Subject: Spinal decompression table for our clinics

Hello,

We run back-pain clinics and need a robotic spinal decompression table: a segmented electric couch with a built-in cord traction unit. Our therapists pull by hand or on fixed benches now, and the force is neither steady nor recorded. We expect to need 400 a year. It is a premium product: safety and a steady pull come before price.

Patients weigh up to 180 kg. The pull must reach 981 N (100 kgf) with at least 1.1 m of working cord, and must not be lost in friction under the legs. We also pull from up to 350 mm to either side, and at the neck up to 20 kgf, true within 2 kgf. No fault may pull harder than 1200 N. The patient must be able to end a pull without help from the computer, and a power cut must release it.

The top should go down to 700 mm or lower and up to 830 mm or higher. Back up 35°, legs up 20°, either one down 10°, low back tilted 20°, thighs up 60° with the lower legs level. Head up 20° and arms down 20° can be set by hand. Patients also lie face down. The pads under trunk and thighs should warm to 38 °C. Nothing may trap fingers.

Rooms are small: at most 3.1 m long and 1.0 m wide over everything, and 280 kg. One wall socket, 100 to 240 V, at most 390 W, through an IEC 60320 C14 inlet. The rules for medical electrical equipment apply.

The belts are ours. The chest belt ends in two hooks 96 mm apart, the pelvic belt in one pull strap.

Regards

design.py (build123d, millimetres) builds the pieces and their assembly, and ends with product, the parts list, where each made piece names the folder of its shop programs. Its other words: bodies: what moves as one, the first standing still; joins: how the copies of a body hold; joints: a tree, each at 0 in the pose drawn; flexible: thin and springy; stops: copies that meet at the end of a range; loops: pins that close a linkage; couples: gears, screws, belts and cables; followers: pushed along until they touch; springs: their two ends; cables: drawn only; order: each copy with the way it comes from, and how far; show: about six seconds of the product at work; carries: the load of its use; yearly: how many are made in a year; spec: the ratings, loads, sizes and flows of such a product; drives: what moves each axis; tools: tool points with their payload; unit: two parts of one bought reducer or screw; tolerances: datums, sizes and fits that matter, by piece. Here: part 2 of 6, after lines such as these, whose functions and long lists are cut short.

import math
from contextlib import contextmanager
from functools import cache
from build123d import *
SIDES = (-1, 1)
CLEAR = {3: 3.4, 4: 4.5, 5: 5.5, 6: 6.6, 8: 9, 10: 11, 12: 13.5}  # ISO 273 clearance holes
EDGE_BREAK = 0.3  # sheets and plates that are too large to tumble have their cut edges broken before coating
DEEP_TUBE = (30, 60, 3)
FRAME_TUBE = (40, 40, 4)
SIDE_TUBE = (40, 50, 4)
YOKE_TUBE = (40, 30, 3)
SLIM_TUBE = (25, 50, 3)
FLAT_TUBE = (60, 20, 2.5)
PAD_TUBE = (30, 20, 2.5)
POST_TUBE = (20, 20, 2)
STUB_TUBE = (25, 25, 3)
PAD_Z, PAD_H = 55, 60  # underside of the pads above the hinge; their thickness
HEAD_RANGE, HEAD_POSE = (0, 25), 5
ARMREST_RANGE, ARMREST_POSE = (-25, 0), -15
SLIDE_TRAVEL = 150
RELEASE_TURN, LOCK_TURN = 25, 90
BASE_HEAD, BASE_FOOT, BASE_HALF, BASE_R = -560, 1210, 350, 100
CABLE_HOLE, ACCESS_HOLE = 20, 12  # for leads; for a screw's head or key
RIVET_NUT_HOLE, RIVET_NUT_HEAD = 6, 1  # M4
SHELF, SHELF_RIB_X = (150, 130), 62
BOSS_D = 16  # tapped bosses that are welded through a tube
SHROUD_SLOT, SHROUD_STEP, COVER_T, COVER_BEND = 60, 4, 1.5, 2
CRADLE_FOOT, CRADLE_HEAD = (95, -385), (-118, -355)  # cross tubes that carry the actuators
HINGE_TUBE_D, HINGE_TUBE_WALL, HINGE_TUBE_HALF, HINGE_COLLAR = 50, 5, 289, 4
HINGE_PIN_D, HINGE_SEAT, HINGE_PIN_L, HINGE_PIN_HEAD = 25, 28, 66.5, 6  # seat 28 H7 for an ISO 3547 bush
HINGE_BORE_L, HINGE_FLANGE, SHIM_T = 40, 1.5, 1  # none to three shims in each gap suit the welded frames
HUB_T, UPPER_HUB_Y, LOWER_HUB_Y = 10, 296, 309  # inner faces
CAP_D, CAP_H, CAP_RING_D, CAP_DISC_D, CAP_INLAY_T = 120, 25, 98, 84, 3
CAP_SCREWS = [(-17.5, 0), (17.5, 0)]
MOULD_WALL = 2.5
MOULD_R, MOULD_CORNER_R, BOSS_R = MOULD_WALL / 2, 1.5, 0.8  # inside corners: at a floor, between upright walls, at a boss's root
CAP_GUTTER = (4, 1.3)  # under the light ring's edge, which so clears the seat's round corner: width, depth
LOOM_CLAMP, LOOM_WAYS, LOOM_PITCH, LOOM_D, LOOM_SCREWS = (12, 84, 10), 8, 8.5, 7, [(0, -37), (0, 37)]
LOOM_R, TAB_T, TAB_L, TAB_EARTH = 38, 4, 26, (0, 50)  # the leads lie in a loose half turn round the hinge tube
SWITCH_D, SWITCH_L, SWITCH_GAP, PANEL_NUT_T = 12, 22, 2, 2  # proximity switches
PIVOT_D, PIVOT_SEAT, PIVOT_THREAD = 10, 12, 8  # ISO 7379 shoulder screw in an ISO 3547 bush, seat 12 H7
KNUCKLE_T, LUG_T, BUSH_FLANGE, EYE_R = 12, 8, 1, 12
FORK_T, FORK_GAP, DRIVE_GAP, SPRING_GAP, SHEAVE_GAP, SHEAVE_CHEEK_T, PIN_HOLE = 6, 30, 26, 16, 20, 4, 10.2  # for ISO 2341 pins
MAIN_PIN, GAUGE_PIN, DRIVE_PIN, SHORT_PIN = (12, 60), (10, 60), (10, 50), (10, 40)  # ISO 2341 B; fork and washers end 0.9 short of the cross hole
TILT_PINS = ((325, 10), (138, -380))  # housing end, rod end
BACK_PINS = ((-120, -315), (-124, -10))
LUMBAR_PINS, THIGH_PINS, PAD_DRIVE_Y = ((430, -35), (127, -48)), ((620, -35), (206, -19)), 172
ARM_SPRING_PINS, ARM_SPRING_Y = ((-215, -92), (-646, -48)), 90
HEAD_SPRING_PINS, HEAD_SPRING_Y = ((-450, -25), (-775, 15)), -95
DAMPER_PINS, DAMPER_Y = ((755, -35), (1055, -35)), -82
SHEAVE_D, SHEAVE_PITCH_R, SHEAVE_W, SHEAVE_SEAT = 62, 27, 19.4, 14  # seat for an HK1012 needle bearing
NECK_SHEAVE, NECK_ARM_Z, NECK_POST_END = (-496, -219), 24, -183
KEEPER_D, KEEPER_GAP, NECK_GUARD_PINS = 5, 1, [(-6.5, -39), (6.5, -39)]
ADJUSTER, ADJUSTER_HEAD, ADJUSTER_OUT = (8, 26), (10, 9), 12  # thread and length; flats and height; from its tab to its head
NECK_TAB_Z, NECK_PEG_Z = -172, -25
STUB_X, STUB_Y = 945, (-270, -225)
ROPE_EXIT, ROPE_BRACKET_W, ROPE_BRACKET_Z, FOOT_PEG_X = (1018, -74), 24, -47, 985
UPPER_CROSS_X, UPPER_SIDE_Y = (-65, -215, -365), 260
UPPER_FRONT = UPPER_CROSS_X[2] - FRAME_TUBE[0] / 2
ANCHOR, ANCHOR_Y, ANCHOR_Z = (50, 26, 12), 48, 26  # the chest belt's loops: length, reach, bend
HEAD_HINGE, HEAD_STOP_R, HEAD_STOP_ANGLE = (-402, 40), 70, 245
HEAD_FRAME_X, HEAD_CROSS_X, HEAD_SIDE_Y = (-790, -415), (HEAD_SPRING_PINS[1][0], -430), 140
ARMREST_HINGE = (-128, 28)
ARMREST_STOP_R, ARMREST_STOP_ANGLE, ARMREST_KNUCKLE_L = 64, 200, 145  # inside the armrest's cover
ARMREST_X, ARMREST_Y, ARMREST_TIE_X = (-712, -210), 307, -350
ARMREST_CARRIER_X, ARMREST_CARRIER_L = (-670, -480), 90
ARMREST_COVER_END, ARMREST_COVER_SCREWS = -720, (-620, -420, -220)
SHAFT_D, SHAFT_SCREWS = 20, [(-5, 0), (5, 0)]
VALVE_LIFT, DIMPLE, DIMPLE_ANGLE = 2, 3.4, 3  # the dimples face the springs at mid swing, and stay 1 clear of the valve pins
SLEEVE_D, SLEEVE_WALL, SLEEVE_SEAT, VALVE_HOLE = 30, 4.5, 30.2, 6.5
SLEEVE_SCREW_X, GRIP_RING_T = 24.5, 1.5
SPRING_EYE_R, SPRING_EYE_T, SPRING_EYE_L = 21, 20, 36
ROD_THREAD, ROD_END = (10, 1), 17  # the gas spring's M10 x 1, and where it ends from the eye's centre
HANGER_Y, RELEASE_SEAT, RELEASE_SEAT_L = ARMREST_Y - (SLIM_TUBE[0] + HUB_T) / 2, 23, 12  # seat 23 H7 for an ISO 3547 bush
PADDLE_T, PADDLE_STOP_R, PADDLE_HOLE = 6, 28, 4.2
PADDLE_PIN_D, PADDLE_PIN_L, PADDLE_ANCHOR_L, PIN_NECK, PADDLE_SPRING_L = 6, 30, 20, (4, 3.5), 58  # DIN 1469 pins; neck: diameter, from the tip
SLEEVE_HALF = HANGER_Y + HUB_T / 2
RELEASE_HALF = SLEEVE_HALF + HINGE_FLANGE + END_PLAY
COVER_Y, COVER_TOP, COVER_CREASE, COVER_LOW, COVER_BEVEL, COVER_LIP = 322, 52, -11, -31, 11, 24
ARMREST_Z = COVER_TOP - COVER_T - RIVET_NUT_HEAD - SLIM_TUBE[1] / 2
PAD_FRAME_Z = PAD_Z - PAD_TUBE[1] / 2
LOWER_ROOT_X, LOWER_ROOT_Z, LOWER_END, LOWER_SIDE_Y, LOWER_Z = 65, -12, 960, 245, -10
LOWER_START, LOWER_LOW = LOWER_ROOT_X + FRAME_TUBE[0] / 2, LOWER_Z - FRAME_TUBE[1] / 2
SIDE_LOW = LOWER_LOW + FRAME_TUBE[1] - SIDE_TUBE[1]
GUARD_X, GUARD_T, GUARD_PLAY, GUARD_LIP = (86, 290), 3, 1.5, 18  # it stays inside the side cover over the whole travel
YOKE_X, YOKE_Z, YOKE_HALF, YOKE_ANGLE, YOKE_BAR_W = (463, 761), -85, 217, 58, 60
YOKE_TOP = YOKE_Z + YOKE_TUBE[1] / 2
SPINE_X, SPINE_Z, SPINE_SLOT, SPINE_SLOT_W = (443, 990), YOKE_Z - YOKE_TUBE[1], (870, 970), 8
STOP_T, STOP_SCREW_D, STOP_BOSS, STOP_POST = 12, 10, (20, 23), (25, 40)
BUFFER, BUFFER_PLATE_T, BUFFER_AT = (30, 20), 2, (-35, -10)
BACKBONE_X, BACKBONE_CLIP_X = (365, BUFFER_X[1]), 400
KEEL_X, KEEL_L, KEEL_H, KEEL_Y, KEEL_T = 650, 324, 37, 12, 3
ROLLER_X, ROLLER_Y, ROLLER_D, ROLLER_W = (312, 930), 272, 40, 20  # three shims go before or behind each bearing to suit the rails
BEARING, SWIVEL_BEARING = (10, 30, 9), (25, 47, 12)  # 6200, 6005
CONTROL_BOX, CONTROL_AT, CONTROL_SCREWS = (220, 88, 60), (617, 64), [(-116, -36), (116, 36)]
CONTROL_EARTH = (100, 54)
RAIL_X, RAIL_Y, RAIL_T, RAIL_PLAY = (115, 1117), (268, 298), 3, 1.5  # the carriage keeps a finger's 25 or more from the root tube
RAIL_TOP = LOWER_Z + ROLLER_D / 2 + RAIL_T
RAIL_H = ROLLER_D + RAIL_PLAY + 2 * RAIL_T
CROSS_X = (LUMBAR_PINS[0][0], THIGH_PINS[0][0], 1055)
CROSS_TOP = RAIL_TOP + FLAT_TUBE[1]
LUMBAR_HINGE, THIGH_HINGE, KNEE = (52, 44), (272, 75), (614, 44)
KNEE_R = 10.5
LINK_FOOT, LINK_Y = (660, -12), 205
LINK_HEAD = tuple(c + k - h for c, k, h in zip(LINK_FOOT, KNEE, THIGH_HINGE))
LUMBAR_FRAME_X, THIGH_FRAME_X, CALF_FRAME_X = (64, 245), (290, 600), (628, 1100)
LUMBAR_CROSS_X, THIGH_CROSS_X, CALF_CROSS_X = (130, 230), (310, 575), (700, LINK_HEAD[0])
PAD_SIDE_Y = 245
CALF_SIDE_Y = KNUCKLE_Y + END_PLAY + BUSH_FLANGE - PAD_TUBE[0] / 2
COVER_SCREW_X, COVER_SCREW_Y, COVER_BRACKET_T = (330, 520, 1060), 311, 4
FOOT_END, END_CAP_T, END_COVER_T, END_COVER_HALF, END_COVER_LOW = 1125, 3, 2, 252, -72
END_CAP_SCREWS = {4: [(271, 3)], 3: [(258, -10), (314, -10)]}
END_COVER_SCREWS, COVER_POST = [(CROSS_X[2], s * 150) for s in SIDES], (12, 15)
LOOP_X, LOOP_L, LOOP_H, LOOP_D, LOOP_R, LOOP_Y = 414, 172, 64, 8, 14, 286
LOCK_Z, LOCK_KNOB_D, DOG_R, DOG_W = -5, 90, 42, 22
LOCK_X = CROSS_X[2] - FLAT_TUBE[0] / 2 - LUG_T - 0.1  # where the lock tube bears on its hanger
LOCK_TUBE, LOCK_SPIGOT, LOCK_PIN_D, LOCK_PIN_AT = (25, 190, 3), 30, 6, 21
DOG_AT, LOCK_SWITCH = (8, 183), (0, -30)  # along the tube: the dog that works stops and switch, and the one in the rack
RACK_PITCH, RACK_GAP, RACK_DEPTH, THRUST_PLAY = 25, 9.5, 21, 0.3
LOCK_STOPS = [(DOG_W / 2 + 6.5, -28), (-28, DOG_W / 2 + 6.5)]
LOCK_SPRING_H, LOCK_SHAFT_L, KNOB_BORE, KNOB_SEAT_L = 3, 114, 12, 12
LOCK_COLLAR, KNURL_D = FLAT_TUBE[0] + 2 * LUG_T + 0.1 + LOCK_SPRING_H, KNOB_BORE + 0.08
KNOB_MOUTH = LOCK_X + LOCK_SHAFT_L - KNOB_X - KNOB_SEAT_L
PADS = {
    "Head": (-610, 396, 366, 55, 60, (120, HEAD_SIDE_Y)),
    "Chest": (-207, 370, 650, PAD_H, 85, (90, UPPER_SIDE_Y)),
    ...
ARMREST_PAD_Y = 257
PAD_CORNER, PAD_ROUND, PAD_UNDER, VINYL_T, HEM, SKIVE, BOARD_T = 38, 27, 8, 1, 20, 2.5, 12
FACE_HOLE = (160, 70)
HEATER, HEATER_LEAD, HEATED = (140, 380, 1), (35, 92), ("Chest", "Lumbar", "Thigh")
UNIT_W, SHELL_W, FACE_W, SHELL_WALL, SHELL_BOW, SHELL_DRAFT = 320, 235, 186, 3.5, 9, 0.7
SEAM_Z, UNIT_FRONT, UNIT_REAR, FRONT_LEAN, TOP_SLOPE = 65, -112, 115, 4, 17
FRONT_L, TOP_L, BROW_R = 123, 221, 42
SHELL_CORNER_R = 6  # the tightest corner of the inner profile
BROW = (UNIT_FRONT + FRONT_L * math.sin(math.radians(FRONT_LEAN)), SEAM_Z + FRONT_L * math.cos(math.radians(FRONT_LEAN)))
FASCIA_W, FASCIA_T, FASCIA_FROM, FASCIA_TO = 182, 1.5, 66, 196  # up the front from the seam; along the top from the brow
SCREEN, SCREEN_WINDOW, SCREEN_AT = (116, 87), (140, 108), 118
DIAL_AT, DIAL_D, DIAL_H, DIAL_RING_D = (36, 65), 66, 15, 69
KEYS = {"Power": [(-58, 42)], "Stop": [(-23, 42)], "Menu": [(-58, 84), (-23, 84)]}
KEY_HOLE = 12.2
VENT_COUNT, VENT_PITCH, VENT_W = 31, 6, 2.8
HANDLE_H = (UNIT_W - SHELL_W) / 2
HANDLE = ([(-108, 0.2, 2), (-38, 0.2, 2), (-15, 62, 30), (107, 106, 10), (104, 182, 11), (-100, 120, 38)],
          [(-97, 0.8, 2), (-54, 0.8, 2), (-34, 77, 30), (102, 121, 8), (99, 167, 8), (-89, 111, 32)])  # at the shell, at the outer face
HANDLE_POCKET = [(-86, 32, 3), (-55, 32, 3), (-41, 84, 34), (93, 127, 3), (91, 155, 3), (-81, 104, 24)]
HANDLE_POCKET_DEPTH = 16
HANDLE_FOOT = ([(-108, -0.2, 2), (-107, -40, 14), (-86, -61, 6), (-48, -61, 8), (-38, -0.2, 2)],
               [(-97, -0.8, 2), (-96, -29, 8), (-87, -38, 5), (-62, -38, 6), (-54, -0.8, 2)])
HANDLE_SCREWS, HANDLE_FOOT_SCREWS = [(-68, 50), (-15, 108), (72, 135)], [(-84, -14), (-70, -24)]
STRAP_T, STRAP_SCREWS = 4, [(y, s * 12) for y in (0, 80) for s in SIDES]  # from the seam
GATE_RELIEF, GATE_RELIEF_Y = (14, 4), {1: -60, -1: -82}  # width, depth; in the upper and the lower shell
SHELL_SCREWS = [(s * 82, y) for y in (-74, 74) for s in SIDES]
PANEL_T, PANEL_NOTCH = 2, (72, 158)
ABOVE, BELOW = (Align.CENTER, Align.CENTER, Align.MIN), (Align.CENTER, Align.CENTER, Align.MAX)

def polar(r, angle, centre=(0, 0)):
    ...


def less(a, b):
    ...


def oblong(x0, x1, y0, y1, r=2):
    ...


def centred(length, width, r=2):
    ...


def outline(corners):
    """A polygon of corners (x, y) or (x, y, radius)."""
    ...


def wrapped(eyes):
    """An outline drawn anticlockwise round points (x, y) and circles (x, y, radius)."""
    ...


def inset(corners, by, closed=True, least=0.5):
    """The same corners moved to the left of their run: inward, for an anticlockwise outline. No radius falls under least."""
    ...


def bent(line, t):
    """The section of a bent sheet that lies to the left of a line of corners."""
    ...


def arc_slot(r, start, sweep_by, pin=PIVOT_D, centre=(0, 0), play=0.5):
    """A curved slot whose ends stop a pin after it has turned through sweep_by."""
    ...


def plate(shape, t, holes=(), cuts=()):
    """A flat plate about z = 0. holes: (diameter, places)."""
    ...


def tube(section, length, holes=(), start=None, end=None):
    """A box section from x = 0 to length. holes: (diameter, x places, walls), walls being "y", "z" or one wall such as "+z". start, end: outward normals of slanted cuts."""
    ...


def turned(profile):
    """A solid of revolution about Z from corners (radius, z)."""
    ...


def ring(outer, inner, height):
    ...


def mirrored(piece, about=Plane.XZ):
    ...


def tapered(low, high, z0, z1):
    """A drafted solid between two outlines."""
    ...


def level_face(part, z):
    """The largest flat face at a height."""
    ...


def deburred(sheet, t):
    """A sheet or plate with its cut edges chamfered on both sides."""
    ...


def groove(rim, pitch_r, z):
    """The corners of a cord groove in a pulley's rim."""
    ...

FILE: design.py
def fork_lug(*root, r=14, t=FORK_T):
    """One side of a fork, about its pin."""
    return plate(wrapped([(0, 0, r), *root]), t, [(PIN_HOLE, [(0, 0)])])


def main_lug(*root):
    """One side of a fork for the back or the tilt actuator."""
    return plate(wrapped([(0, 0, 16), *root]), LUG_T, [(MAIN_PIN[0] + 0.2, [(0, 0)])])


def make_tilt_foot_lug():
    x, z = less((CRADLE_FOOT[0] + DEEP_TUBE[0] / 2, CRADLE_FOOT[1]), TILT_PINS[1])
    return main_lug((x, z + 26), (x, z - 30))


def make_back_foot_lug():
    x, z = less((CRADLE_HEAD[0], CRADLE_HEAD[1] + DEEP_TUBE[0] / 2), BACK_PINS[0])
    return main_lug((x - 22, z), (x + 22, z))


def make_hinge_tube():
    return ring(HINGE_TUBE_D, HINGE_TUBE_D - 2 * HINGE_TUBE_WALL, 2 * HINGE_TUBE_HALF)


def make_hinge_boss(stock=0):
    """Both bosses are bored in line after welding; until then their bores have stock."""
    plug, r, bore, low = HINGE_TUBE_D / 2 - HINGE_TUBE_WALL - 0.1, HINGE_TUBE_D / 2 - 1, HINGE_PIN_D / 2 - stock, -HINGE_BORE_L - 18
    return turned([(6, low), (plug - 1, low), (plug, low + 1), (plug, -HINGE_COLLAR), (r, -HINGE_COLLAR), (r, -0.5), (r - 0.5, 0), (bore + stock + 0.8, 0), (bore, -stock - 0.8),
                   (bore, -HINGE_BORE_L), (9, -HINGE_BORE_L), (6, -HINGE_BORE_L - 1.8)])


def make_hinge_pin():
    r, head, bore, low = HINGE_PIN_D / 2 - 0.02, HINGE_TUBE_D / 2 - 1, CLEAR[12] / 2, -HINGE_PIN_HEAD - HINGE_PIN_L
    with BuildPart() as pin:
        add(turned([(bore, low), (r - 1, low), (r, low + 1), (r, -HINGE_PIN_HEAD), (head, -HINGE_PIN_HEAD), (head, -0.5), (head - 0.5, 0), (bore, 0)]))
        with Locations(*CAP_SCREWS):
            Hole(4 / 2)
    return pin.part


def cap_section():
    """The hinge cap's outer skin, from its rim to the floor of its well, and the inner one back."""
    r, seat, floor, (width, depth) = CAP_D / 2, CAP_RING_D / 2 + 0.2, CAP_H - CAP_INLAY_T, CAP_GUTTER
    gutter = [(seat, floor - depth, MOULD_R), (seat - width / 2, floor - depth, MOULD_R), (seat - width, floor, MOULD_R)]
    outer = [(r, 0), (r - 1, CAP_H, 6.5), (seat + 0.1, CAP_H), *gutter, (25, floor, MOULD_R + MOULD_WALL), (24, MOULD_WALL, MOULD_R), (10, MOULD_WALL)]
    rim, *inner, eye = inset(outer, MOULD_WALL, closed=False)
    return outline(outer + [eye, *[(x, z, MOULD_WALL if corner > MOULD_WALL else MOULD_R) for x, z, corner in inner[::-1]], rim])


def make_hinge_cap():
    with BuildPart() as cap:
        revolve(Plane.XZ * cap_section(), Axis.Z)
        split(bisect_by=Plane.XY)
        with Locations(*CAP_SCREWS):
            Hole(CLEAR[4] / 2)
    return cap.part


def make_cap_light_ring():
    return ring(CAP_RING_D, CAP_DISC_D + 0.4, CAP_INLAY_T)


def make_cap_disc():
    return ring(CAP_DISC_D, 0, CAP_INLAY_T)


# ---------------------------------------------------------------- Upper section
def make_upper_hub_plate():
    x, z = ARMREST_HINGE
    slot_ends = [(*polar(ARMREST_STOP_R, ARMREST_STOP_ANGLE - angle, ARMREST_HINGE), 14) for angle in ARMREST_RANGE[::-1]]
    edge = wrapped([(0, 0, 30), (-30, PAD_Z), (-95, PAD_Z), (x, z, 20), *slot_ends, (x - 15, -21), (-45, -21)])
    return plate(edge, HUB_T, [(HINGE_SEAT, [(0, 0)]), (PIVOT_SEAT, [ARMREST_HINGE])], [arc_slot(ARMREST_STOP_R, ARMREST_STOP_ANGLE, -ARMREST_RANGE[0], centre=ARMREST_HINGE)])


def pad_screws(name):
    dx, dy = PADS[name][5]
    return [(a * dx, s * dy) for a in SIDES for s in SIDES]


def pad_holes(places):
    """A pad's screws go in through a tube's lower wall, and clamp its upper one."""
    return [(7.5, places, "+z"), (ACCESS_HOLE, places, "-z")]


def pad_rail(name, ends, section=PAD_TUBE):
    return tube(section, ends[1] - ends[0], pad_holes([PADS[name][0] + a * PADS[name][5][0] - ends[0] for a in SIDES]))


def make_upper_root_tube():
    return tube(FRAME_TUBE, 2 * UPPER_HUB_Y, [(6.6, [100], "-z")])  # vent


def make_upper_side_tube():
    return pad_rail("Chest", (UPPER_FRONT, UPPER_CROSS_X[0] - FRAME_TUBE[0] / 2), FRAME_TUBE)


def make_upper_cross_tube():
    return tube(FRAME_TUBE, 2 * UPPER_SIDE_Y - FRAME_TUBE[0], [(6.6, [30], "-z")])  # vent


def make_back_lever():
    """It spans two cross tubes, which share the actuator's thrust."""
    (x0, z), (x1, _) = (less((x + s * FRAME_TUBE[0] / 2, PAD_Z - FRAME_TUBE[1]), BACK_PINS[1]) for x, s in zip(UPPER_CROSS_X, SIDES))
    return main_lug((x0 + 32, z - 8), (x0 + 32, z), (x0, z), (x0, z + 32), (x1, z + 32), (x1, z), (x1 - 32, z), (x1 - 32, z - 8))


def make_spring_hanger():
    z = PAD_Z - FRAME_TUBE[1] - ARM_SPRING_PINS[0][1]
    return fork_lug((18, z), (-18, z), r=EYE_R)


def make_head_spring_lug():
    x, z = less((UPPER_FRONT, PAD_Z - FRAME_TUBE[1]), HEAD_SPRING_PINS[0])
    return fork_lug((x, z - 4), (x, z + 32), (x - 8, z + 32), r=EYE_R)


def make_head_hinge_lug():
    x, raised = UPPER_FRONT - HEAD_HINGE[0], HEAD_STOP_ANGLE - HEAD_RANGE[1]
    edge = wrapped([(x, -34), (x, 14), (0, 0, 14), *[(*polar(HEAD_STOP_R, angle), 14) for angle in (raised, HEAD_STOP_ANGLE)]])
    return plate(edge, LUG_T, [(PIVOT_SEAT, [(0, 0)])], [arc_slot(HEAD_STOP_R, raised, HEAD_RANGE[1])])


def make_neck_pulley_arm():
    return tube(POST_TUBE, UPPER_FRONT - NECK_SHEAVE[0], start=(-1, 0, -1))


def make_neck_pulley_post():
    return tube(POST_TUBE, NECK_ARM_Z - NECK_POST_END, [(PADDLE_PIN_D, [NECK_PEG_Z - NECK_POST_END], "z")], end=(1, 0, -1))


def make_neck_cord_tab():
    root = POST_TUBE[0] / 2 - SHEAVE_PITCH_R
    return plate(wrapped([(0, 0, 9), (root, 7), (root, -7)]), FORK_T, [(ADJUSTER[0], [(0, 0)])])


def make_neck_pulley_cheek():
    return plate(oblong(-14, 14, -46, 56, 4), SHEAVE_CHEEK_T, [(PIN_HOLE, [(0, 0)]), (KEEPER_D, NECK_GUARD_PINS)])


def make_neck_cord_guard():
    inner = SHEAVE_D / 2 + KEEPER_GAP
    with BuildSketch() as edge:
        Circle(inner + 5)
        Rectangle(28, 46, align=(Align.CENTER, Align.MAX))
        Circle(inner, mode=Mode.SUBTRACT)
        Rectangle(2 * SHEAVE_D, SHEAVE_D, align=(Align.CENTER, Align.MIN), mode=Mode.SUBTRACT)
    return plate(edge.sketch, FORK_T, [(KEEPER_D, NECK_GUARD_PINS)])


def make_cord_sheave():
    r, z, seat = SHEAVE_D / 2, SHEAVE_W / 2, (SHEAVE_SEAT - 0.05) / 2
    half = [(seat, 0.5 - z), (seat + 0.5, -z), (12, -z), (14, 2 - z), (r - 1, 2 - z), (r, 3 - z)]
    return turned(half + groove(r, SHEAVE_PITCH_R, 0) + [(x, -y) for x, y in half[::-1]])


def make_head_side_tube():
    """Both ends stay open, and their edges are broken."""
    with BuildPart() as part:
        add(pad_rail("Head", HEAD_FRAME_X))
        chamfer(part.faces().filter_by(Plane.YZ).edges(), EDGE_BREAK)
    return part.part


def make_head_cross_tube():
    return tube(PAD_TUBE, 2 * HEAD_SIDE_Y - PAD_TUBE[0], [(4.5, [125], "-z")])  # vent


def make_head_knuckle():
    stop = polar(HEAD_STOP_R, HEAD_STOP_ANGLE)
    return plate(wrapped([(0, 0, EYE_R), (-70, 12), (-70, -4), (*stop, 11)]), KNUCKLE_T, [(PIVOT_THREAD, [(0, 0), stop])])


def make_head_spring_ear():
    z = PAD_Z - PAD_TUBE[1] - HEAD_SPRING_PINS[1][1]
    return fork_lug((14, z), (-14, z), r=EYE_R, t=SHEAVE_CHEEK_T)


def make_armrest_tube():
    return tube(SLIM_TUBE, ARMREST_X[1] - ARMREST_X[0], [(RIVET_NUT_HOLE, [x - ARMREST_X[0] for x in ARMREST_COVER_SCREWS], "+z")])


def make_armrest_tie():
    return tube(SLIM_TUBE, 2 * ARMREST_Y)


def make_armrest_knuckle():
    stop = polar(ARMREST_STOP_R, ARMREST_STOP_ANGLE)
    return plate(wrapped([(0, 0, 15), (-ARMREST_KNUCKLE_L, 15), (-ARMREST_KNUCKLE_L, -21), (*stop, 11)]), KNUCKLE_T, [(PIVOT_THREAD, [(0, 0), stop])])


def make_armrest_carrier():
    middle = ARMREST_Y - SLIM_TUBE[0] / 2 - ARMREST_PAD_Y
    return tube(PAD_TUBE, ARMREST_CARRIER_L, pad_holes([middle + s * PADS["Armrest"][5][1] for s in SIDES]))


def make_release_hanger():
    """A screw in its edge enters the sleeve, and keeps the valve holes toward the gas springs."""
    x, z, anchor = SLEEVE_SCREW_X, ARMREST_Z - ARM_SPRING_PINS[1][1], (-PADDLE_SPRING_L, PADDLE_STOP_R)
    edge = wrapped([(0, 0, 22), (x, -6), (x, z), (anchor[0] - 8, z), (*anchor, 8), (-22, anchor[1] - 8)])
    slot = arc_slot(PADDLE_STOP_R, 90 - RELEASE_TURN, RELEASE_TURN, pin=PADDLE_PIN_D, play=1)
    with BuildPart() as hanger:
        add(plate(edge, HUB_T, [(SLEEVE_SEAT, [(0, 0)]), (PADDLE_PIN_D, [anchor])], [slot]))
        with Locations(Plane.YZ):
            Cylinder(4 / 2, x, align=ABOVE, mode=Mode.SUBTRACT)
    return hanger.part


def dimples():
    """Where the release shaft is spotted with a drill's point, to cam the valve pins."""
    return [Plane(Rot(DIMPLE_ANGLE, 0, 0) * Pos(s * ARM_SPRING_Y, 0, SHAFT_D / 2)) for s in SIDES]


def make_armrest_sleeve():
    """It carries the gas springs' thrust to the hangers. The release shaft turns inside it, free of that load."""
    with BuildPart() as sleeve:
        with BuildSketch(Plane.YZ):
            Circle(SLEEVE_D / 2)
            Circle(SLEEVE_D / 2 - SLEEVE_WALL, mode=Mode.SUBTRACT)
        extrude(amount=SLEEVE_HALF, both=True)
        with Locations(*[Plane((s * SLEEVE_HALF, 0, 0), z_dir=(-s, 0, 0)) for s in SIDES]):
            add(drilled_hole(RELEASE_SEAT, RELEASE_SEAT_L), mode=Mode.SUBTRACT)
        with Locations(*[plane.offset(-SHAFT_D / 2) for plane in dimples()]):
            Cylinder(VALVE_HOLE / 2, SLEEVE_D, align=ABOVE, mode=Mode.SUBTRACT)
        with Locations(*[(s * HANGER_Y, 0) for s in SIDES]):
            Cylinder(PADDLE_HOLE / 2, SLEEVE_D, align=ABOVE, mode=Mode.SUBTRACT)
    return sleeve.part


def make_spring_eye():
    with BuildPart() as part:
        add(plate(wrapped([(0, 0, SPRING_EYE_R), (-SPRING_EYE_L, 10), (-SPRING_EYE_L, -10)]), SPRING_EYE_T, [(SLEEVE_SEAT, [(0, 0)])]))
        with Locations(Plane.YZ):
            Cylinder(ROD_THREAD[0] / 2, SPRING_EYE_L, align=BELOW, mode=Mode.SUBTRACT)
    return part.part


def make_release_shaft():
    with BuildPart() as shaft:
        with BuildSketch(Plane.YZ):
            Circle(SHAFT_D / 2)
        extrude(amount=RELEASE_HALF, both=True)
        with Locations(*dimples()):
            Cone(0, DIMPLE / 0.6, DIMPLE, align=BELOW, mode=Mode.SUBTRACT)
        for s in SIDES:
            with Locations(*[Plane((s * RELEASE_HALF, y, z), z_dir=(s, 0, 0)) for z, y in SHAFT_SCREWS]):
                add(tapped_hole(4, 8), mode=Mode.SUBTRACT)
    return shaft.part


def tapped_hole(d, depth):
    """A blind tapped hole down from z = 0, with the tap drill's run-on and point."""
    pitch = {2: 0.4, 4: 0.7, 5: 0.8, 6: 1, 8: 1.25}[d]
    core, floor = (d - pitch) / 2, -depth - 3 * pitch
    return turned([(0, floor - 0.6 * core), (core, floor), (core, -depth), (d / 2, -depth), (d / 2, 0), (0, 0)])


def drilled_hole(d, depth):
    """A blind hole up from z = 0, with the drill's point."""
    return turned([(0, 0), (d / 2, 0), (d / 2, depth), (0, depth + 0.3 * d)])


def make_release_paddle():
    edge = [(22, -22, 14), (22, 19, 5), (10, 19, 2), (10, PADDLE_STOP_R + 9, 8), (-10, PADDLE_STOP_R + 9, 8), (-10, 20, 2), (-40, 22, 10), (-62, 12, 8), (-62, -22, 8)]
    return plate(edge, PADDLE_T, [(PADDLE_HOLE, SHAFT_SCREWS), (PADDLE_PIN_D, [(0, PADDLE_STOP_R)])])


def cover_line(lip, r):
    """The outer skin of a side cover, as corners (y, z)."""
    return [(lip, COVER_TOP), (0, COVER_TOP, r), (0, COVER_CREASE, r), (COVER_BEVEL, COVER_LOW)]


def side_cover(edge, screws, lip_end=None):
    """A near side cover: its section, cut to an edge (x, z). The top lip stops at lip_end."""
    section = cover_line(COVER_LIP, COVER_BEND + COVER_T)
    with BuildPart() as cover:
        extrude(Plane.YZ * bent(section, COVER_T), BASE_FOOT, both=True)
        extrude(Plane.XZ * outline(edge), 2 * COVER_LIP, both=True, mode=Mode.INTERSECT)
        if lip_end:
            with Locations((lip_end, 0, COVER_TOP - 5)):
                Box(100, 4 * COVER_LIP, 10, align=(Align.MIN, Align.CENTER, Align.MIN), mode=Mode.SUBTRACT)
        with Locations(*[(x, COVER_Y - y, COVER_TOP) for x, y in screws]):
            Cylinder(5.5 / 2, 4 * COVER_T, mode=Mode.SUBTRACT)
    return cover.part


def armrest_cover_blank():
    tip, root, low, knee, top = ARMREST_COVER_END, ARMREST_HINGE[0], COVER_LOW - 2, COVER_CREASE + 2, COVER_TOP + 1
    edge = [(tip + 8, low), (root, low), (root + 4, COVER_CREASE - 2, 5), (root + 4, knee), (root + 20, 35, 14), (root + 8, COVER_TOP - 5), (root + 8, top), (tip, top), (tip, COVER_CREASE - 2)]
    return side_cover(edge, [(x, ARMREST_Y) for x in ARMREST_COVER_SCREWS], root - 32)


@cache
def make_near_armrest_cover():
    return deburred(armrest_cover_blank(), COVER_T)


def make_far_armrest_cover():
    return mirrored(make_near_armrest_cover())


# ---------------------------------------------------------------- Lower frame
def make_lower_hub_plate():
    low, top = LOWER_ROOT_Z - FRAME_TUBE[1] / 2 - 2, COVER_TOP - COVER_T - GUARD_PLAY
    return plate(wrapped([(0, 0, 30), (GUARD_X[0], low), (GUARD_X[0], top), (72, top), (22, 40)]), HUB_T, [(HINGE_SEAT, [(0, 0)])])


def make_slide_guard():
    """It goes on flush from the hub plate, and the side cover telescopes over it."""
    inside = COVER_T + GUARD_PLAY
    with BuildPart() as guard:
        extrude(Plane.YZ * bent(inset(cover_line(inside + GUARD_LIP, inside + 2 * GUARD_T), inside, closed=False), GUARD_T), (GUARD_X[1] - GUARD_X[0]) / 2, both=True)
    return guard.part


def make_lower_root_tube():
    return tube(FRAME_TUBE, 2 * LOWER_HUB_Y, [(4, [LOWER_HUB_Y + y for _, y in LOOM_SCREWS], "+z")])


def make_lower_side_tube():
    with BuildPart() as side:
        add(tube(SIDE_TUBE, LOWER_END - LOWER_START))
        with Locations(*[Plane((x - LOWER_START, 0, LOWER_Z - SIDE_LOW - SIDE_TUBE[1] / 2), z_dir=(0, 1, 0)) for x in ROLLER_X]):
            Hole(BOSS_D / 2)
    return side.part


def make_yoke_tube():
    x, z = polar(1, YOKE_ANGLE / 2)
    return tube(YOKE_TUBE, 2 * YOKE_HALF, [(6.6, [60], "-z")], (-x, 0, z), (x, 0, z))


def make_yoke_bar():
    """The yoke that takes the tilt actuator's thrust is solid."""
    w, h = YOKE_BAR_W, YOKE_TUBE[1]
    lean, end = h / 2 * math.tan(math.radians(YOKE_ANGLE / 2)), 2 * YOKE_HALF
    with BuildPart() as bar:
        extrude(Plane.XZ * outline([(-lean, -h / 2), (end + lean, -h / 2), (end - lean, h / 2), (lean, h / 2)]), w / 2, both=True)
    return bar.part


def make_yoke_leg():
    (x0, z0), (x1, z1) = polar(-1, -YOKE_ANGLE / 2), polar(1, 90 - YOKE_ANGLE)
    return tube(YOKE_TUBE, (SIDE_LOW - YOKE_Z) / math.sin(math.radians(YOKE_ANGLE)), start=(x0, 0, z0), end=(x1, 0, z1))


def make_spine_tube():
    with BuildPart() as spine:
        add(tube(YOKE_TUBE, SPINE_X[1] - SPINE_X[0]))
        with BuildSketch(Plane.XZ):
            with Locations((sum(SPINE_SLOT) / 2 - SPINE_X[0], 0)):
                SlotCenterToCenter(SPINE_SLOT[1] - SPINE_SLOT[0], SPINE_SLOT_W)
        extrude(amount=YOKE_TUBE[0], both=True, mode=Mode.SUBTRACT)
    return spine.part


def make_keel():
    x = KEEL_L / 2
    return plate([(-x, 0), (KEEL_H - x, -KEEL_H, 6), (x - KEEL_H, -KEEL_H, 6), (x, 0), (97, 0), (86, -13, 4), (-86, -13, 4), (-97, 0)], KEEL_T)


def make_backbone():
    return tube(DEEP_TUBE, BACKBONE_X[1] - BACKBONE_X[0])


def buffer_seat(edge):
    return plate(oblong(BUFFER_AT[0] - BUFFER[0] / 2 - 2, edge, YOKE_TOP, RAIL_TOP - 6, 3), STOP_T, [(8, [BUFFER_AT])])


def make_backbone_cap():
    return buffer_seat(DEEP_TUBE[0] / 2)


def make_home_buffer_seat():
    return buffer_seat(-DEEP_TUBE[0] / 2)


def make_damper_lug():
    x, z = less((YOKE_X[1], YOKE_TOP), DAMPER_PINS[0])
    return fork_lug((x - 17, z), (x + 15, z), r=EYE_R)


def make_tilt_head_lug():
    x, z = less((BACKBONE_X[0], YOKE_TOP), TILT_PINS[0])
    return main_lug((x - 4, -20), (x + 4, z + 8), (x + 72, z + 8), (x + 72, z + 54), (x + 24, 4), (x + 14, 12))


def make_roller_boss():
    r, collar = BOSS_D / 2 - 0.05, LOWER_SIDE_Y + SIDE_TUBE[0] / 2 - ROLLER_Y
    low = collar - SIDE_TUBE[0] - 3
    with BuildPart() as boss:
        add(turned([(0, low), (r - 0.5, low), (r, low + 0.5), (r, collar), (10, collar), (10, -0.5), (9.5, 0), (0, 0)]))
        add(tapped_hole(PIVOT_THREAD, 16), mode=Mode.SUBTRACT)
    return boss.part


def make_slide_roller():
    r, seat = ROLLER_D / 2, (BEARING[1] - 0.08) / 2
    return turned([(seat, 0.5), (seat + 0.5, 0), (r - 0.5, 0), (r, 0.5), (r, ROLLER_W - 4), (r - 4, ROLLER_W), (seat - 3, ROLLER_W), (seat - 3, BEARING[2]), (seat, BEARING[2])])

def make_slide_catch():
    """A rack along the whole travel: the knob reaches its lock mark only with the dog in a gap."""
    floor, first = LOCK_Z - DOG_R - 3 - SPINE_Z - YOKE_TUBE[1] / 2, LOCK_X - DOG_AT[1] - SPINE_X[1]
    start, end, top = first - 18, first + SLIDE_TRAVEL + 18, floor + RACK_DEPTH
    gaps = [oblong(first + x - RACK_GAP / 2, first + x + RACK_GAP / 2, floor, top + 5) for x in range(0, SLIDE_TRAVEL + 1, RACK_PITCH)]
    return plate([(start, 0), (0, 0), (end, floor - 18, 6), (end, top, 3), (start, top, 3)], LUG_T, cuts=[*gaps, oblong(start + 28, -28, 12, floor - 16, 8)])


def make_neck_cord_stub():
    return tube(STUB_TUBE, STUB_Y[1] - STUB_Y[0])


def make_neck_cord_bracket():
    """About the point where the rope leaves it."""
    root, top = less((STUB_X + STUB_TUBE[0] / 2, ROPE_BRACKET_Z), ROPE_EXIT)
    with BuildPart() as bracket:
        extrude(Plane.XZ * bent([(0, -EYE_R), (0, top, FORK_T + 10), (root, top)], FORK_T), ROPE_BRACKET_W / 2, both=True)
        with Locations(Plane.YZ):
            Hole(ADJUSTER[0] / 2)
        with Locations((FOOT_PEG_X - ROPE_EXIT[0], 0, top)):
            Hole(PADDLE_PIN_D / 2)
    return bracket.part


def make_control_tray():
    x, y = (YOKE_X[1] - YOKE_X[0]) / 2 + 10, CONTROL_BOX[1] / 2
    return plate(oblong(-x, x, -y, y + 20, 4), TAB_T, [(4, CONTROL_SCREWS + [CONTROL_EARTH])], [centred(190, 56, 10)])


# ---------------------------------------------------------------- Carriage and leg frames
@cache
def make_near_slide_rail():
    width, r = RAIL_Y[1] - RAIL_Y[0], 2.5 * RAIL_T  # S700MC needs 1.5 times its thickness inside a bend
    with BuildPart() as rail:
        extrude(Plane.YZ * bent([(width, 0), (0, 0, r), (0, -RAIL_H, r), (width, -RAIL_H)], RAIL_T), RAIL_X[1] - RAIL_X[0])
        with Locations(Plane((LINK_FOOT[0] - RAIL_X[0], 0, LINK_FOOT[1] - RAIL_TOP), z_dir=(0, -1, 0))):  # on the bench, a key reaches the calf link's screw
            Hole(ACCESS_HOLE / 2)
    return rail.part


def make_far_slide_rail():
    return mirrored(make_near_slide_rail())


def make_carriage_cross_tube():
    return tube(FLAT_TUBE, 2 * RAIL_Y[1])


def make_carriage_stop_tube():
    return tube(FLAT_TUBE, 2 * RAIL_Y[1], [(STOP_BOSS[0], [RAIL_Y[1] + BUFFER_AT[0]], "z")])


def make_stop_boss():
    return ring(STOP_BOSS[0], STOP_SCREW_D, STOP_BOSS[1])


def make_stop_post():
    return ring(STOP_POST[0], CLEAR[STOP_SCREW_D], STOP_POST[1])


def make_cover_post():
    return ring(COVER_POST[0], 4, COVER_POST[1])


def bushed_lug(*root, r=EYE_R):
    return plate(wrapped([(0, 0, r), *root]), LUG_T, [(PIVOT_SEAT, [(0, 0)])])


def knuckle(*root, r=EYE_R):
    return plate(wrapped([(0, 0, r), *root]), KNUCKLE_T, [(PIVOT_THREAD, [(0, 0)])])


def make_lumbar_hinge_lug():
    """Its arm passes a finger's room above the root tube. Its foot runs along the rail to the first cross tube as a rib, and bears the thigh hinge too."""
    (x, z), thigh_eye = less((RAIL_X[0], RAIL_TOP), LUMBAR_HINGE), less(THIGH_HINGE, LUMBAR_HINGE)
    end, pad = less((CROSS_X[0] - FLAT_TUBE[0] / 2, PAD_Z - 4), LUMBAR_HINGE)
    edge = wrapped([(0, 0, KNEE_R), (x - 6, -KNEE_R), (x, -KNEE_R - 6), (x, z), (end, z), (end, z + 15),
                    (thigh_eye[0] + EYE_R, pad), (*thigh_eye, EYE_R), (thigh_eye[0] - EYE_R, pad), (x + 20, KNEE_R)])
    return plate(edge, LUG_T, [(PIVOT_SEAT, [(0, 0), thigh_eye])])


def make_actuator_hanger():
    z = RAIL_TOP - LUMBAR_PINS[0][1]
    return fork_lug((25, z), (-22, z), (-EYE_R, 26), r=EYE_R)


def make_link_foot_lug():
    x, z = less((CROSS_X[1] + FLAT_TUBE[0] / 2, RAIL_TOP), LINK_FOOT)
    return knuckle((x + 8, z + 15), (x, z + 15), (x, z), (x - 35, z))


def make_link_head_lug():
    z = PAD_Z - PAD_TUBE[1] - LINK_HEAD[1]
    return knuckle((EYE_R, z), (-15, z), (-15, z + 15), (-32, z + 15))


def make_calf_link():
    far = (math.dist(LINK_FOOT, LINK_HEAD), 0)
    return plate(wrapped([(0, 0, EYE_R), (*far, EYE_R)]), LUG_T, [(PIVOT_SEAT, [(0, 0), far])])


def make_cover_bracket():
    with BuildPart() as bracket:
        extrude(Plane.YZ * bent([(20, 0), (0, 0, 2 * COVER_BRACKET_T), (0, -65)], COVER_BRACKET_T), 12, both=True)
        with Locations((0, COVER_SCREW_Y - RAIL_Y[1])):
            Hole(4 / 2)
    return bracket.part


def make_rail_end_plate():
    return plate([(253, -16, 2), (268, -33, 2), (304, -33, 2), (319, -12, 2), (319, 16, 2), (253, 16, 2)], FOOT_END - END_CAP_T - RAIL_X[1], END_CAP_SCREWS.items())


def make_rail_end_cap():
    return plate(oblong(END_COVER_HALF + 1, COVER_Y, COVER_CREASE - 5, COVER_TOP), END_CAP_T, [(CLEAR[d], places) for d, places in END_CAP_SCREWS.items()])


def rod_loop(length, reach, r):
    x = length / 2
    with BuildPart() as loop:
        with BuildLine(Plane.XZ):
            FilletPolyline((-x, 0), (-x, -reach), (x, -reach), (x, 0), radius=r)
        with BuildSketch():
            with Locations((-x, 0)):
                Circle(LOOP_D / 2)
        sweep()
    return loop.part


def make_strap_loop():
    return rod_loop(LOOP_L, LOOP_H, LOOP_R)


def make_belt_anchor():
    return rod_loop(*ANCHOR)


def side_cover_blank():
    end, low, top = FOOT_END - END_CAP_T - 0.5, COVER_LOW - 2, COVER_TOP + 1
    edge = [(122, low), (end - 8, low), (end, COVER_CREASE - 2), (end, top), (102, top), (102, COVER_TOP - 5), (91, 38, 6), (113, COVER_CREASE + 2), (113, COVER_CREASE - 2)]
    return side_cover(edge, [(x, COVER_SCREW_Y) for x in COVER_SCREW_X])


@cache
def make_near_side_cover():
    return deburred(side_cover_blank(), COVER_T)


def make_far_side_cover():
    return mirrored(make_near_side_cover())


def end_cover_blank():
    top, y, knee = CROSS_TOP + COVER_POST[1] + END_COVER_T, END_COVER_HALF, COVER_CREASE - 5
    half = [(45, END_COVER_LOW, 30), (y - 22, knee - 7), (y - 22, knee - 3), (y - 60, knee - 3), (y - 60, knee), (y, knee, 3), (y, top - 6), (y - 16, top - 6), (y - 16, top + 1)]
    edge = half + [(-c[0], *c[1:]) for c in half[::-1]]
    with BuildPart() as cover:
        extrude(Plane.XZ * bent([(0, END_COVER_LOW - 1), (0, top, COVER_BEND + END_COVER_T), (CROSS_X[2] - 15 - FOOT_END, top)], END_COVER_T), y + 1, both=True)
        extrude(Plane.YZ * outline(edge), 100, both=True, mode=Mode.INTERSECT)
        with Locations(Plane((0, 0, LOCK_Z), z_dir=(1, 0, 0))):
            Cylinder(11, 10, mode=Mode.SUBTRACT)
        with Locations(*[Plane((0, *polar(LOCK_KNOB_D / 2 + 12, 90 + s * LOCK_TURN / 2, (0, LOCK_Z))), z_dir=(1, 0, 0)) for s in SIDES]):  # the knob's two marks
            Cylinder(2.5, 10, mode=Mode.SUBTRACT)
        with Locations(*[(x - FOOT_END, y, top) for x, y in END_COVER_SCREWS]):
            Hole(5.5 / 2)
    return cover.part


def make_end_cover():
    return deburred(end_cover_blank(), END_COVER_T)


def make_lock_hanger():
    return plate(oblong(-39, 39, -DOG_R - 2, CROSS_TOP - LOCK_Z, 4), LUG_T, [(SHAFT_D + 0.25, [(0, 0)]), (8, LOCK_STOPS), (SWITCH_D + 0.2, [LOCK_SWITCH])])


def make_lock_shaft():
    """A step inside the wave washer takes the slide's thrust. The tip is knurled."""
    r, tip, step = SHAFT_D / 2 - 0.03, KNURL_D / 2, LOCK_COLLAR - LOCK_SPRING_H + THRUST_PLAY
    with BuildPart() as shaft:
        add(turned([(0, -LOCK_SPIGOT), (r - 1, -LOCK_SPIGOT), (r, 1 - LOCK_SPIGOT), (r, step), (13, step), (13, LOCK_COLLAR), (17, LOCK_COLLAR), (17, LOCK_COLLAR + 5),
                    (tip, LOCK_COLLAR + 5), (tip, LOCK_SHAFT_L - 0.8), (tip - 0.8, LOCK_SHAFT_L), (0, LOCK_SHAFT_L)]))
        with Locations(Plane((0, 0, -LOCK_PIN_AT), z_dir=(0, 1, 0))):
            Hole(LOCK_PIN_D / 2)
    return shaft.part


def make_lock_tube():
    d, length, wall = LOCK_TUBE
    with BuildPart() as sleeve:
        add(ring(d, d - 2 * wall, length))
        with Locations((0, 0, length)):
            Cylinder(SHAFT_D / 2, LOCK_SPIGOT + 2, align=BELOW, mode=Mode.SUBTRACT)
        with Locations(Plane((0, 0, length - LOCK_PIN_AT), z_dir=(0, 1, 0))):
            Hole(LOCK_PIN_D / 2)
    return sleeve.part


def make_lock_dog():
    with BuildSketch() as edge:
        add(wrapped([(0, 0, DOG_W / 2), (DOG_W / 2 - DOG_R, 0, DOG_W / 2)]))
        Circle(LOCK_TUBE[0] / 2 + 7)
    return plate(edge.sketch, LUG_T, [(LOCK_TUBE[0] + 0.3, [(0, 0)])])


def lock_knob_body(wall, below=0):
    """The lock knob's disc and grip bar; with a wall, the room inside them."""
    r, bar = LOCK_KNOB_D / 2 - wall, LOCK_KNOB_D - 2 * wall
    with BuildPart() as body:
        add(turned([(0, -below), (r, -below), (r, 2), (r - 0.4, 10 - wall, 4 - wall), (0, 10 - wall)]))
        add(tapered(centred(bar - 12, 16 - 2 * wall, 6 - wall), centred(bar - 16, 10 - 2 * wall, 4 - wall), 9 - wall, 26 - wall))
    return body.part


def cored_hub(outer, bore, low, high, floor):
    """A knob's hub as moulded: its core hole has draft, and leaves stock for the bore."""
    mouth = bore / 2 - 0.3
    return turned([(mouth, low), (outer / 2, low), (outer / 2 + 0.3, high), (0, high), (0, floor), (mouth - 0.15, floor)])


def bored(knob, bore, low, floor):
    """A moulded knob with its seat drilled."""
    with BuildPart() as part:
        add(knob)
        add(turned([(0, low), (bore / 2, low), (bore / 2, floor), (0, floor + 0.3 * bore)]), mode=Mode.SUBTRACT)
    return part.part


def moulded_lock_knob():
    floor = KNOB_MOUTH + KNOB_SEAT_L
    with BuildPart() as knob:
        add(lock_knob_body(0), rotation=(0, 0, LOCK_TURN / 2))
        add(lock_knob_body(MOULD_WALL, 1), rotation=(0, 0, LOCK_TURN / 2), mode=Mode.SUBTRACT)
        with BuildPart():  # the hub is tied into the grip bar
            add(cored_hub(16, KNOB_BORE, KNOB_MOUTH, 25, floor))
            add(lock_knob_body(1, 12), rotation=(0, 0, LOCK_TURN / 2), mode=Mode.INTERSECT)
        add(tapered(centred(10.4, 5.6, 2.4), centred(9.8, 4.8, 2.1), floor, 26 - MOULD_WALL), rotation=(0, 0, LOCK_TURN / 2), mode=Mode.SUBTRACT)
    return knob.part


def make_lock_knob():
    return bored(moulded_lock_knob(), KNOB_BORE, KNOB_MOUTH, KNOB_MOUTH + KNOB_SEAT_L)


def make_lumbar_side_tube():
    return pad_rail("Lumbar", LUMBAR_FRAME_X)


def make_thigh_side_tube():
    return pad_rail("Thigh", THIGH_FRAME_X)


def make_calf_side_tube():
    return pad_rail("Calf", CALF_FRAME_X)


def make_pad_cross_tube():
    return tube(PAD_TUBE, 2 * PAD_SIDE_Y - PAD_TUBE[0], [(4.5, [230], "-z")])  # vent


def make_calf_cross_tube():
    return tube(PAD_TUBE, 2 * CALF_SIDE_Y - PAD_TUBE[0], [(4.5, [241], "-z")])  # vent


def make_pad_knuckle():
    return knuckle((55, -6), (55, 9), r=KNEE_R)


def make_thigh_knuckle():
    z = PAD_FRAME_Z - THIGH_HINGE[1]
    return knuckle((-4, z - 4, 8), (75, z - 9), (75, z + 8), (EYE_R, z + 8))


def make_knee_lug():
    return bushed_lug((60, -6), (60, 9), r=KNEE_R)


def make_lumbar_lever():
    x, z = less((LUMBAR_CROSS_X[0] + PAD_TUBE[0] / 2, PAD_Z - PAD_TUBE[1]), LUMBAR_PINS[1])
    return fork_lug((x + 12, z + 15), (x, z + 15), (x, z), (x - PAD_TUBE[0], z), r=EYE_R)


def make_thigh_lever():
    x, z = less((THIGH_CROSS_X[0] - PAD_TUBE[0] / 2, PAD_Z - PAD_TUBE[1]), THIGH_PINS[1])
    return fork_lug((x + PAD_TUBE[0], z - 20), (x + PAD_TUBE[0], z), (x, z), (x, z + 15), (x - 12, z + 15), r=EYE_R)


# ---------------------------------------------------------------- Upholstery
@cache
def pillow(name, skin):
    """A pad's outer shape, less a skin."""
    _, length, width, height, shoulder, _ = PADS[name]
    with BuildPart() as pad:
        with BuildSketch(Plane.XY.offset(skin)):
            RectangleRounded(length - 2 * skin, width - 2 * skin, PAD_CORNER - skin)
        extrude(amount=height - 2 * skin + 10 * bool(shoulder))
        if shoulder:
            edge, crown, top = width / 2 + 20, width / 2 - shoulder, height - skin
            section = [(-edge, -1), (edge, -1), (edge, 28 - skin), (crown, top, 300), (-crown, top, 300), (-edge, 28 - skin)]
            extrude(Plane.YZ * outline(section), length, both=True, mode=Mode.INTERSECT)
        walls = [face for face in pad.faces() if abs(face.normal_at().Z) < 1e-6]
        fillet([edge for face in walls for edge in face.edges() if edge.bounding_box().min.Z > PAD_UNDER], PAD_ROUND - skin)
        fillet(pad.faces().sort_by(Axis.Z)[0].edges(), PAD_UNDER - skin)
        if name == "Head":
            with BuildSketch():
                SlotOverall(FACE_HOLE[0] + 2 * skin, FACE_HOLE[1] + 2 * skin)
            extrude(amount=height, mode=Mode.SUBTRACT)
            fillet(pad.faces().sort_by(Axis.Z)[-1].inner_wires()[0].edges(), 14 - skin)
    return pad.part


def hem_opening(name):
    """The room inside a cover's hem, whose edge is skived."""
    _, length, width, *_ = PADS[name]
    with BuildPart() as room:
        for z in (-5, 2 * VINYL_T):
            edge = HEM - SKIVE * z
            with BuildSketch(Plane.XY.offset(z)):
                RectangleRounded(length - 2 * edge, width - 2 * edge, PAD_CORNER - edge)
        loft(ruled=True)
        if name == "Head":
            with BuildSketch():
                SlotOverall(FACE_HOLE[0] + 2 * VINYL_T, FACE_HOLE[1] + 2 * VINYL_T)
            extrude(amount=10, both=True, mode=Mode.SUBTRACT)
    return room.part


def pad_cover(name):
    """Vinyl cloth, drawn over the foam, hemmed and stapled under the board."""
    with BuildPart() as cover:
        add(pillow(name, 0))
        add(hem_opening(name), mode=Mode.SUBTRACT)
        add(pillow(name, VINYL_T), mode=Mode.SUBTRACT)
    return cover.part


def pad_foam(name):
    with BuildPart() as foam:
        add(pillow(name, VINYL_T))
        split(bisect_by=Plane.XY.offset(BOARD_T))
        with Locations(*[(x, y, BOARD_T) for x, y in pad_screws(name)]):  # room for the tee nuts
            Cylinder(10, 3, mode=Mode.SUBTRACT)
        if name in HEATED:
            with Locations((0, 0, PAD_H - VINYL_T)):
                Box(HEATER[0] + 2, HEATER[1] + 2, 2 * HEATER[2], mode=Mode.SUBTRACT)
            with Locations(HEATER_LEAD):
                Cone(7, 5, PAD_H, align=ABOVE, mode=Mode.SUBTRACT)
    return foam.part


def pad_board(name):
    _, length, width, *_ = PADS[name]
    with BuildPart() as board:
        for z, edge in ((VINYL_T, PAD_UNDER), (0, HEM + 1)):  # the hem lies in a rebate
            with BuildSketch(Plane.XY.offset(z)):
                RectangleRounded(length - 2 * edge, width - 2 * edge, PAD_CORNER - edge)
                if name == "Head":
                    SlotOverall(FACE_HOLE[0] + 3, FACE_HOLE[1] + 3, mode=Mode.SUBTRACT)
            extrude(amount=BOARD_T - z)
        with Locations(*pad_screws(name), *[HEATER_LEAD] * (name in HEATED)):
            Hole(8 / 2)
    return board.part


def make_head_pad_cover():
    return pad_cover("Head")


def make_head_pad_foam():
    return pad_foam("Head")


def make_head_pad_board():
    return pad_board("Head")


def make_chest_pad_cover():
    return pad_cover("Chest")


def make_chest_pad_foam():
    return pad_foam("Chest")


def make_chest_pad_board():
    return pad_board("Chest")


def make_lumbar_pad_cover():
    return pad_cover("Lumbar")


def make_lumbar_pad_foam():
    return pad_foam("Lumbar")


def make_lumbar_pad_board():
    return pad_board("Lumbar")


def make_thigh_pad_cover():
    return pad_cover("Thigh")


def make_thigh_pad_foam():
    return pad_foam("Thigh")


def make_thigh_pad_board():
    return pad_board("Thigh")


def make_calf_pad_cover():
    return pad_cover("Calf")


def make_calf_pad_foam():
    return pad_foam("Calf")


def make_calf_pad_board():
    return pad_board("Calf")


def make_armrest_pad_cover():
    return pad_cover("Armrest")


def make_armrest_pad_foam():
    return pad_foam("Armrest")


def make_armrest_pad_board():
    return pad_board("Armrest")


# ---------------------------------------------------------------- Traction unit
def unit_profile(half):
    """The upper (1) or lower (-1) shell from the side; its front and rear run on past the seam."""
    def past_seam(y, corner):
        return y + 15 * (y - corner[0]) / abs(corner[1] - SEAM_Z), SEAM_Z - 15 * half

    first, last = (UNIT_REAR, UNIT_FRONT)[::half]
    corners = [(*polar(TOP_L, TOP_SLOPE, BROW), 15), (*BROW, BROW_R)] if half > 0 else [(UNIT_FRONT + 1, 24, 20), (-93, 0, 10), (UNIT_REAR - 2, 0, 8)]
    return [past_seam(first, corners[0]), *corners, past_seam(last, corners[-1])]


def front_plane():
    """The control face: X to the right, Y up from the seam, Z outward."""
    return Plane((0, UNIT_FRONT, SEAM_Z), (1, 0, 0), (0, *polar(1, 180 - FRONT_LEAN)))


def top_plane():
    """The screen's face: Y rearward from the brow, Z outward."""
    return Plane((0, *BROW), (1, 0, 0), (0, *polar(1, 90 + TOP_SLOPE)))


def flank_plane(side, half):
    """A side wall of the upper (1) or lower (-1) shell: Y up from the seam, Z outward."""
    out, up = polar(1, half * SHELL_DRAFT)
    return Plane((side * SHELL_W / 2, 0, SEAM_Z), (0, side, 0), (side * out, 0, up))


@cache
def unit_body(wall, half):
    """The upper (1) or lower (-1) half of the case; with a wall, the room inside it."""
    section, flank = outline(inset(unit_profile(half), wall, least=SHELL_CORNER_R)), flank_plane(1, half).offset(-wall)
    with BuildPart() as body:
        extrude(Plane.YZ * section, FACE_W / 2)
        extrude(Plane.YZ.offset(FACE_W / 2) * section, (SHELL_W - FACE_W) / 2 + 1, taper=SHELL_BOW)
        split(bisect_by=Plane.XY.offset(SEAM_Z), keep=Keep.TOP if half > 0 else Keep.BOTTOM)
        split(bisect_by=flank, keep=Keep.BOTTOM)
        if wall:  # round inside corners
            fillet([edge for edge in body.faces().sort_by(Axis.X)[-1].edges() if abs(edge.center().Z - SEAM_Z) > 1], wall / 2)
        mirror(about=Plane.YZ)
    return body.part


def fascia_sheet(play=0):
    """The fascia's blank shape; with play, its recess in the shell."""
    line = [polar(FASCIA_TO + play, TOP_SLOPE, BROW), (*BROW, BROW_R), polar(FASCIA_FROM - play, 90 - FRONT_LEAN, (UNIT_FRONT, SEAM_Z))]
    inner, outer = inset(line, FASCIA_T, closed=False), inset(line, -play, closed=False)
    if play:  # the recess's rear end leans back, for draft
        outer[0] = polar(1, TOP_SLOPE, outer[0])
    with BuildPart() as sheet:
        extrude(Plane.YZ * outline(outer + inner[::-1]), FASCIA_W / 2 + play, both=True)
        with BuildSketch(front_plane()):
            with Locations(DIAL_AT):
                Circle(26 - play)
        extrude(amount=6, both=True, mode=Mode.SUBTRACT)
    return sheet.part


def shell_holes(half):
    """Holes that are drilled after moulding: (plane, diameter, places)."""
    handle = HANDLE_SCREWS if half > 0 else HANDLE_FOOT_SCREWS
    holes = [(flank_plane(s, half), CLEAR[4], [(s * y, z) for y, z in handle + STRAP_SCREWS if z * half > 0]) for s in SIDES]
    if half > 0:
        holes += [(front_plane(), KEY_HOLE, sum(KEYS.values(), [])), (front_plane(), 7.2, [DIAL_AT])]
    return holes


@cache
def shell_openings(half):
    """What the mould's cavity forms in a shell: recess, window and rear notch above, vents and the shelf's opening below."""
    if half > 0:
        near, far = (top_plane().from_local_coords((0, SCREEN_AT + s * (SCREEN_WINDOW[1] / 2 + 4), 0)).Y for s in SIDES)
        window, (x, z) = oblong(-SCREEN_WINDOW[0] / 2 - 2, SCREEN_WINDOW[0] / 2 + 2, near, far, 0), PANEL_NOTCH
        with BuildPart() as notch:
            extrude(Plane.XZ.offset(-100) * outline([(-x - 4, SEAM_Z - 1), (x + 4, SEAM_Z - 1), (x, z, 6), (-x, z, 6)]), -30)
        with BuildPart() as opening:
            extrude(Plane.XY.offset(250) * outline(inset(window, -1.5)), -70, taper=1)
        return [fascia_sheet(0.3), opening.part, notch.part]
    with BuildPart() as cuts:
        with BuildSketch(Plane.XY.offset(-1)):
            with Locations((0, -103.5)):
                with GridLocations(VENT_PITCH, 0, VENT_COUNT, 1):
                    Rectangle(VENT_W + 0.4, 8)
            Rectangle(SHELF[0] + 4, SHELF[1] + 4)
            with Locations(*SHELL_SCREWS):
                Circle(2.5)
        extrude(amount=24, taper=1)
    return cuts.part.solids()


def gate_relief(half):
    """A notch in a shell's rim behind each handle. The gate scars of that handle and of the other shell stand free in it."""
    y, (width, depth) = GATE_RELIEF_Y[half], GATE_RELIEF
    notch = [(-width / 2, -1, 0), (width / 2, -1, 0), (width / 2 - 1, depth, 2), (1 - width / 2, depth, 2)]
    with BuildPart() as relief:
        extrude(Plane.YZ * outline([(y + half * along, SEAM_Z + half * rise, r) for along, rise, r in notch]), SHELL_W, both=True)
    return relief.part


@cache
def shell_skin(half):
    with BuildPart() as skin:
        add(unit_body(0, half))
        add(unit_body(SHELL_WALL, half), mode=Mode.SUBTRACT)
    return skin.part


def moulded_shell(half):
    with BuildPart() as part:
        add(shell_skin(half))
        add(shell_openings(half), mode=Mode.SUBTRACT)
        add(gate_relief(half), mode=Mode.SUBTRACT)
    return part.part


def shell(half):
    with BuildPart() as part:
        add(moulded_shell(half))
        for plane, d, places in shell_holes(half):
            with BuildSketch(plane):
                with Locations(*places):
                    Circle(d / 2)
            extrude(amount=2 * SHELL_WALL, both=True, mode=Mode.SUBTRACT)
    return part.part


def make_upper_shell():
    return shell(1)


def make_lower_shell():
    return shell(-1)


def make_fascia():
    with BuildPart() as fascia:
        add(fascia_sheet())
        with BuildSketch(top_plane()):
            with Locations((0, SCREEN_AT)):
                RectangleRounded(*SCREEN_WINDOW, 2)
        extrude(amount=-5, mode=Mode.SUBTRACT)
        with BuildSketch(front_plane()):
            with Locations(*KEYS["Menu"]):
                Circle(KEY_HOLE / 2 + 0.2)
        extrude(amount=-5, mode=Mode.SUBTRACT)
    return fascia.part


def handle(outlines, screws, pocket=None):
    """A hollow side piece that stands on z = 0, with screw bosses inside and a finger pocket outside."""
    (low, high), wall = outlines, MOULD_WALL
    roof = HANDLE_H - wall - HANDLE_POCKET_DEPTH * bool(pocket)
    with BuildPart() as part:
        add(tapered(low, high, 0, HANDLE_H))
        add(tapered(inset(low, wall, least=MOULD_CORNER_R), inset(high, wall - 0.3, least=MOULD_CORNER_R), 0, HANDLE_H - wall), mode=Mode.SUBTRACT)
        if pocket:
            add(tapered(inset(pocket, 2 - wall), inset(pocket, 0.3 - wall), roof, HANDLE_H - 1))
            add(tapered(inset(pocket, 2, least=MOULD_CORNER_R), pocket, roof + wall, HANDLE_H + 1), mode=Mode.SUBTRACT)
            fillet(level_face(part, roof + wall).edges(), MOULD_R)
            fillet(level_face(part, roof).edges(), wall)
        fillet(level_face(part, HANDLE_H - wall).edges(), MOULD_R)
        with Locations(*screws):
            Cone(3.8, 4.2, roof + 1, align=ABOVE)
        fillet([edge for root in level_face(part, roof).inner_wires() for edge in root.edges()], BOSS_R)
        with Locations(*screws):
            Cone(1.7, 1.3, roof - 1, align=ABOVE, mode=Mode.SUBTRACT)
            if not pocket:  # long bosses are slit, so that their core pins are stiff
                add(tapered(oblong(-1.1, 1.1, 0, 5, 0), oblong(-0.7, 0.7, 0, 5, 0), 0, roof - 1), mode=Mode.SUBTRACT)
    return part.part


@cache
def make_right_handle():
    return handle(HANDLE, HANDLE_SCREWS, HANDLE_POCKET)


def make_left_handle():
    return mirrored(make_right_handle(), Plane.YZ)


@cache
def make_right_handle_foot():
    return handle(HANDLE_FOOT, HANDLE_FOOT_SCREWS)


def make_left_handle_foot():
    return mirrored(make_right_handle_foot(), Plane.YZ)


def make_shell_strap():
    return plate(oblong(-10, 90, -18, 18, 3), STRAP_T, [(4, STRAP_SCREWS)], [oblong(12, 68, -9, 9, 4)])
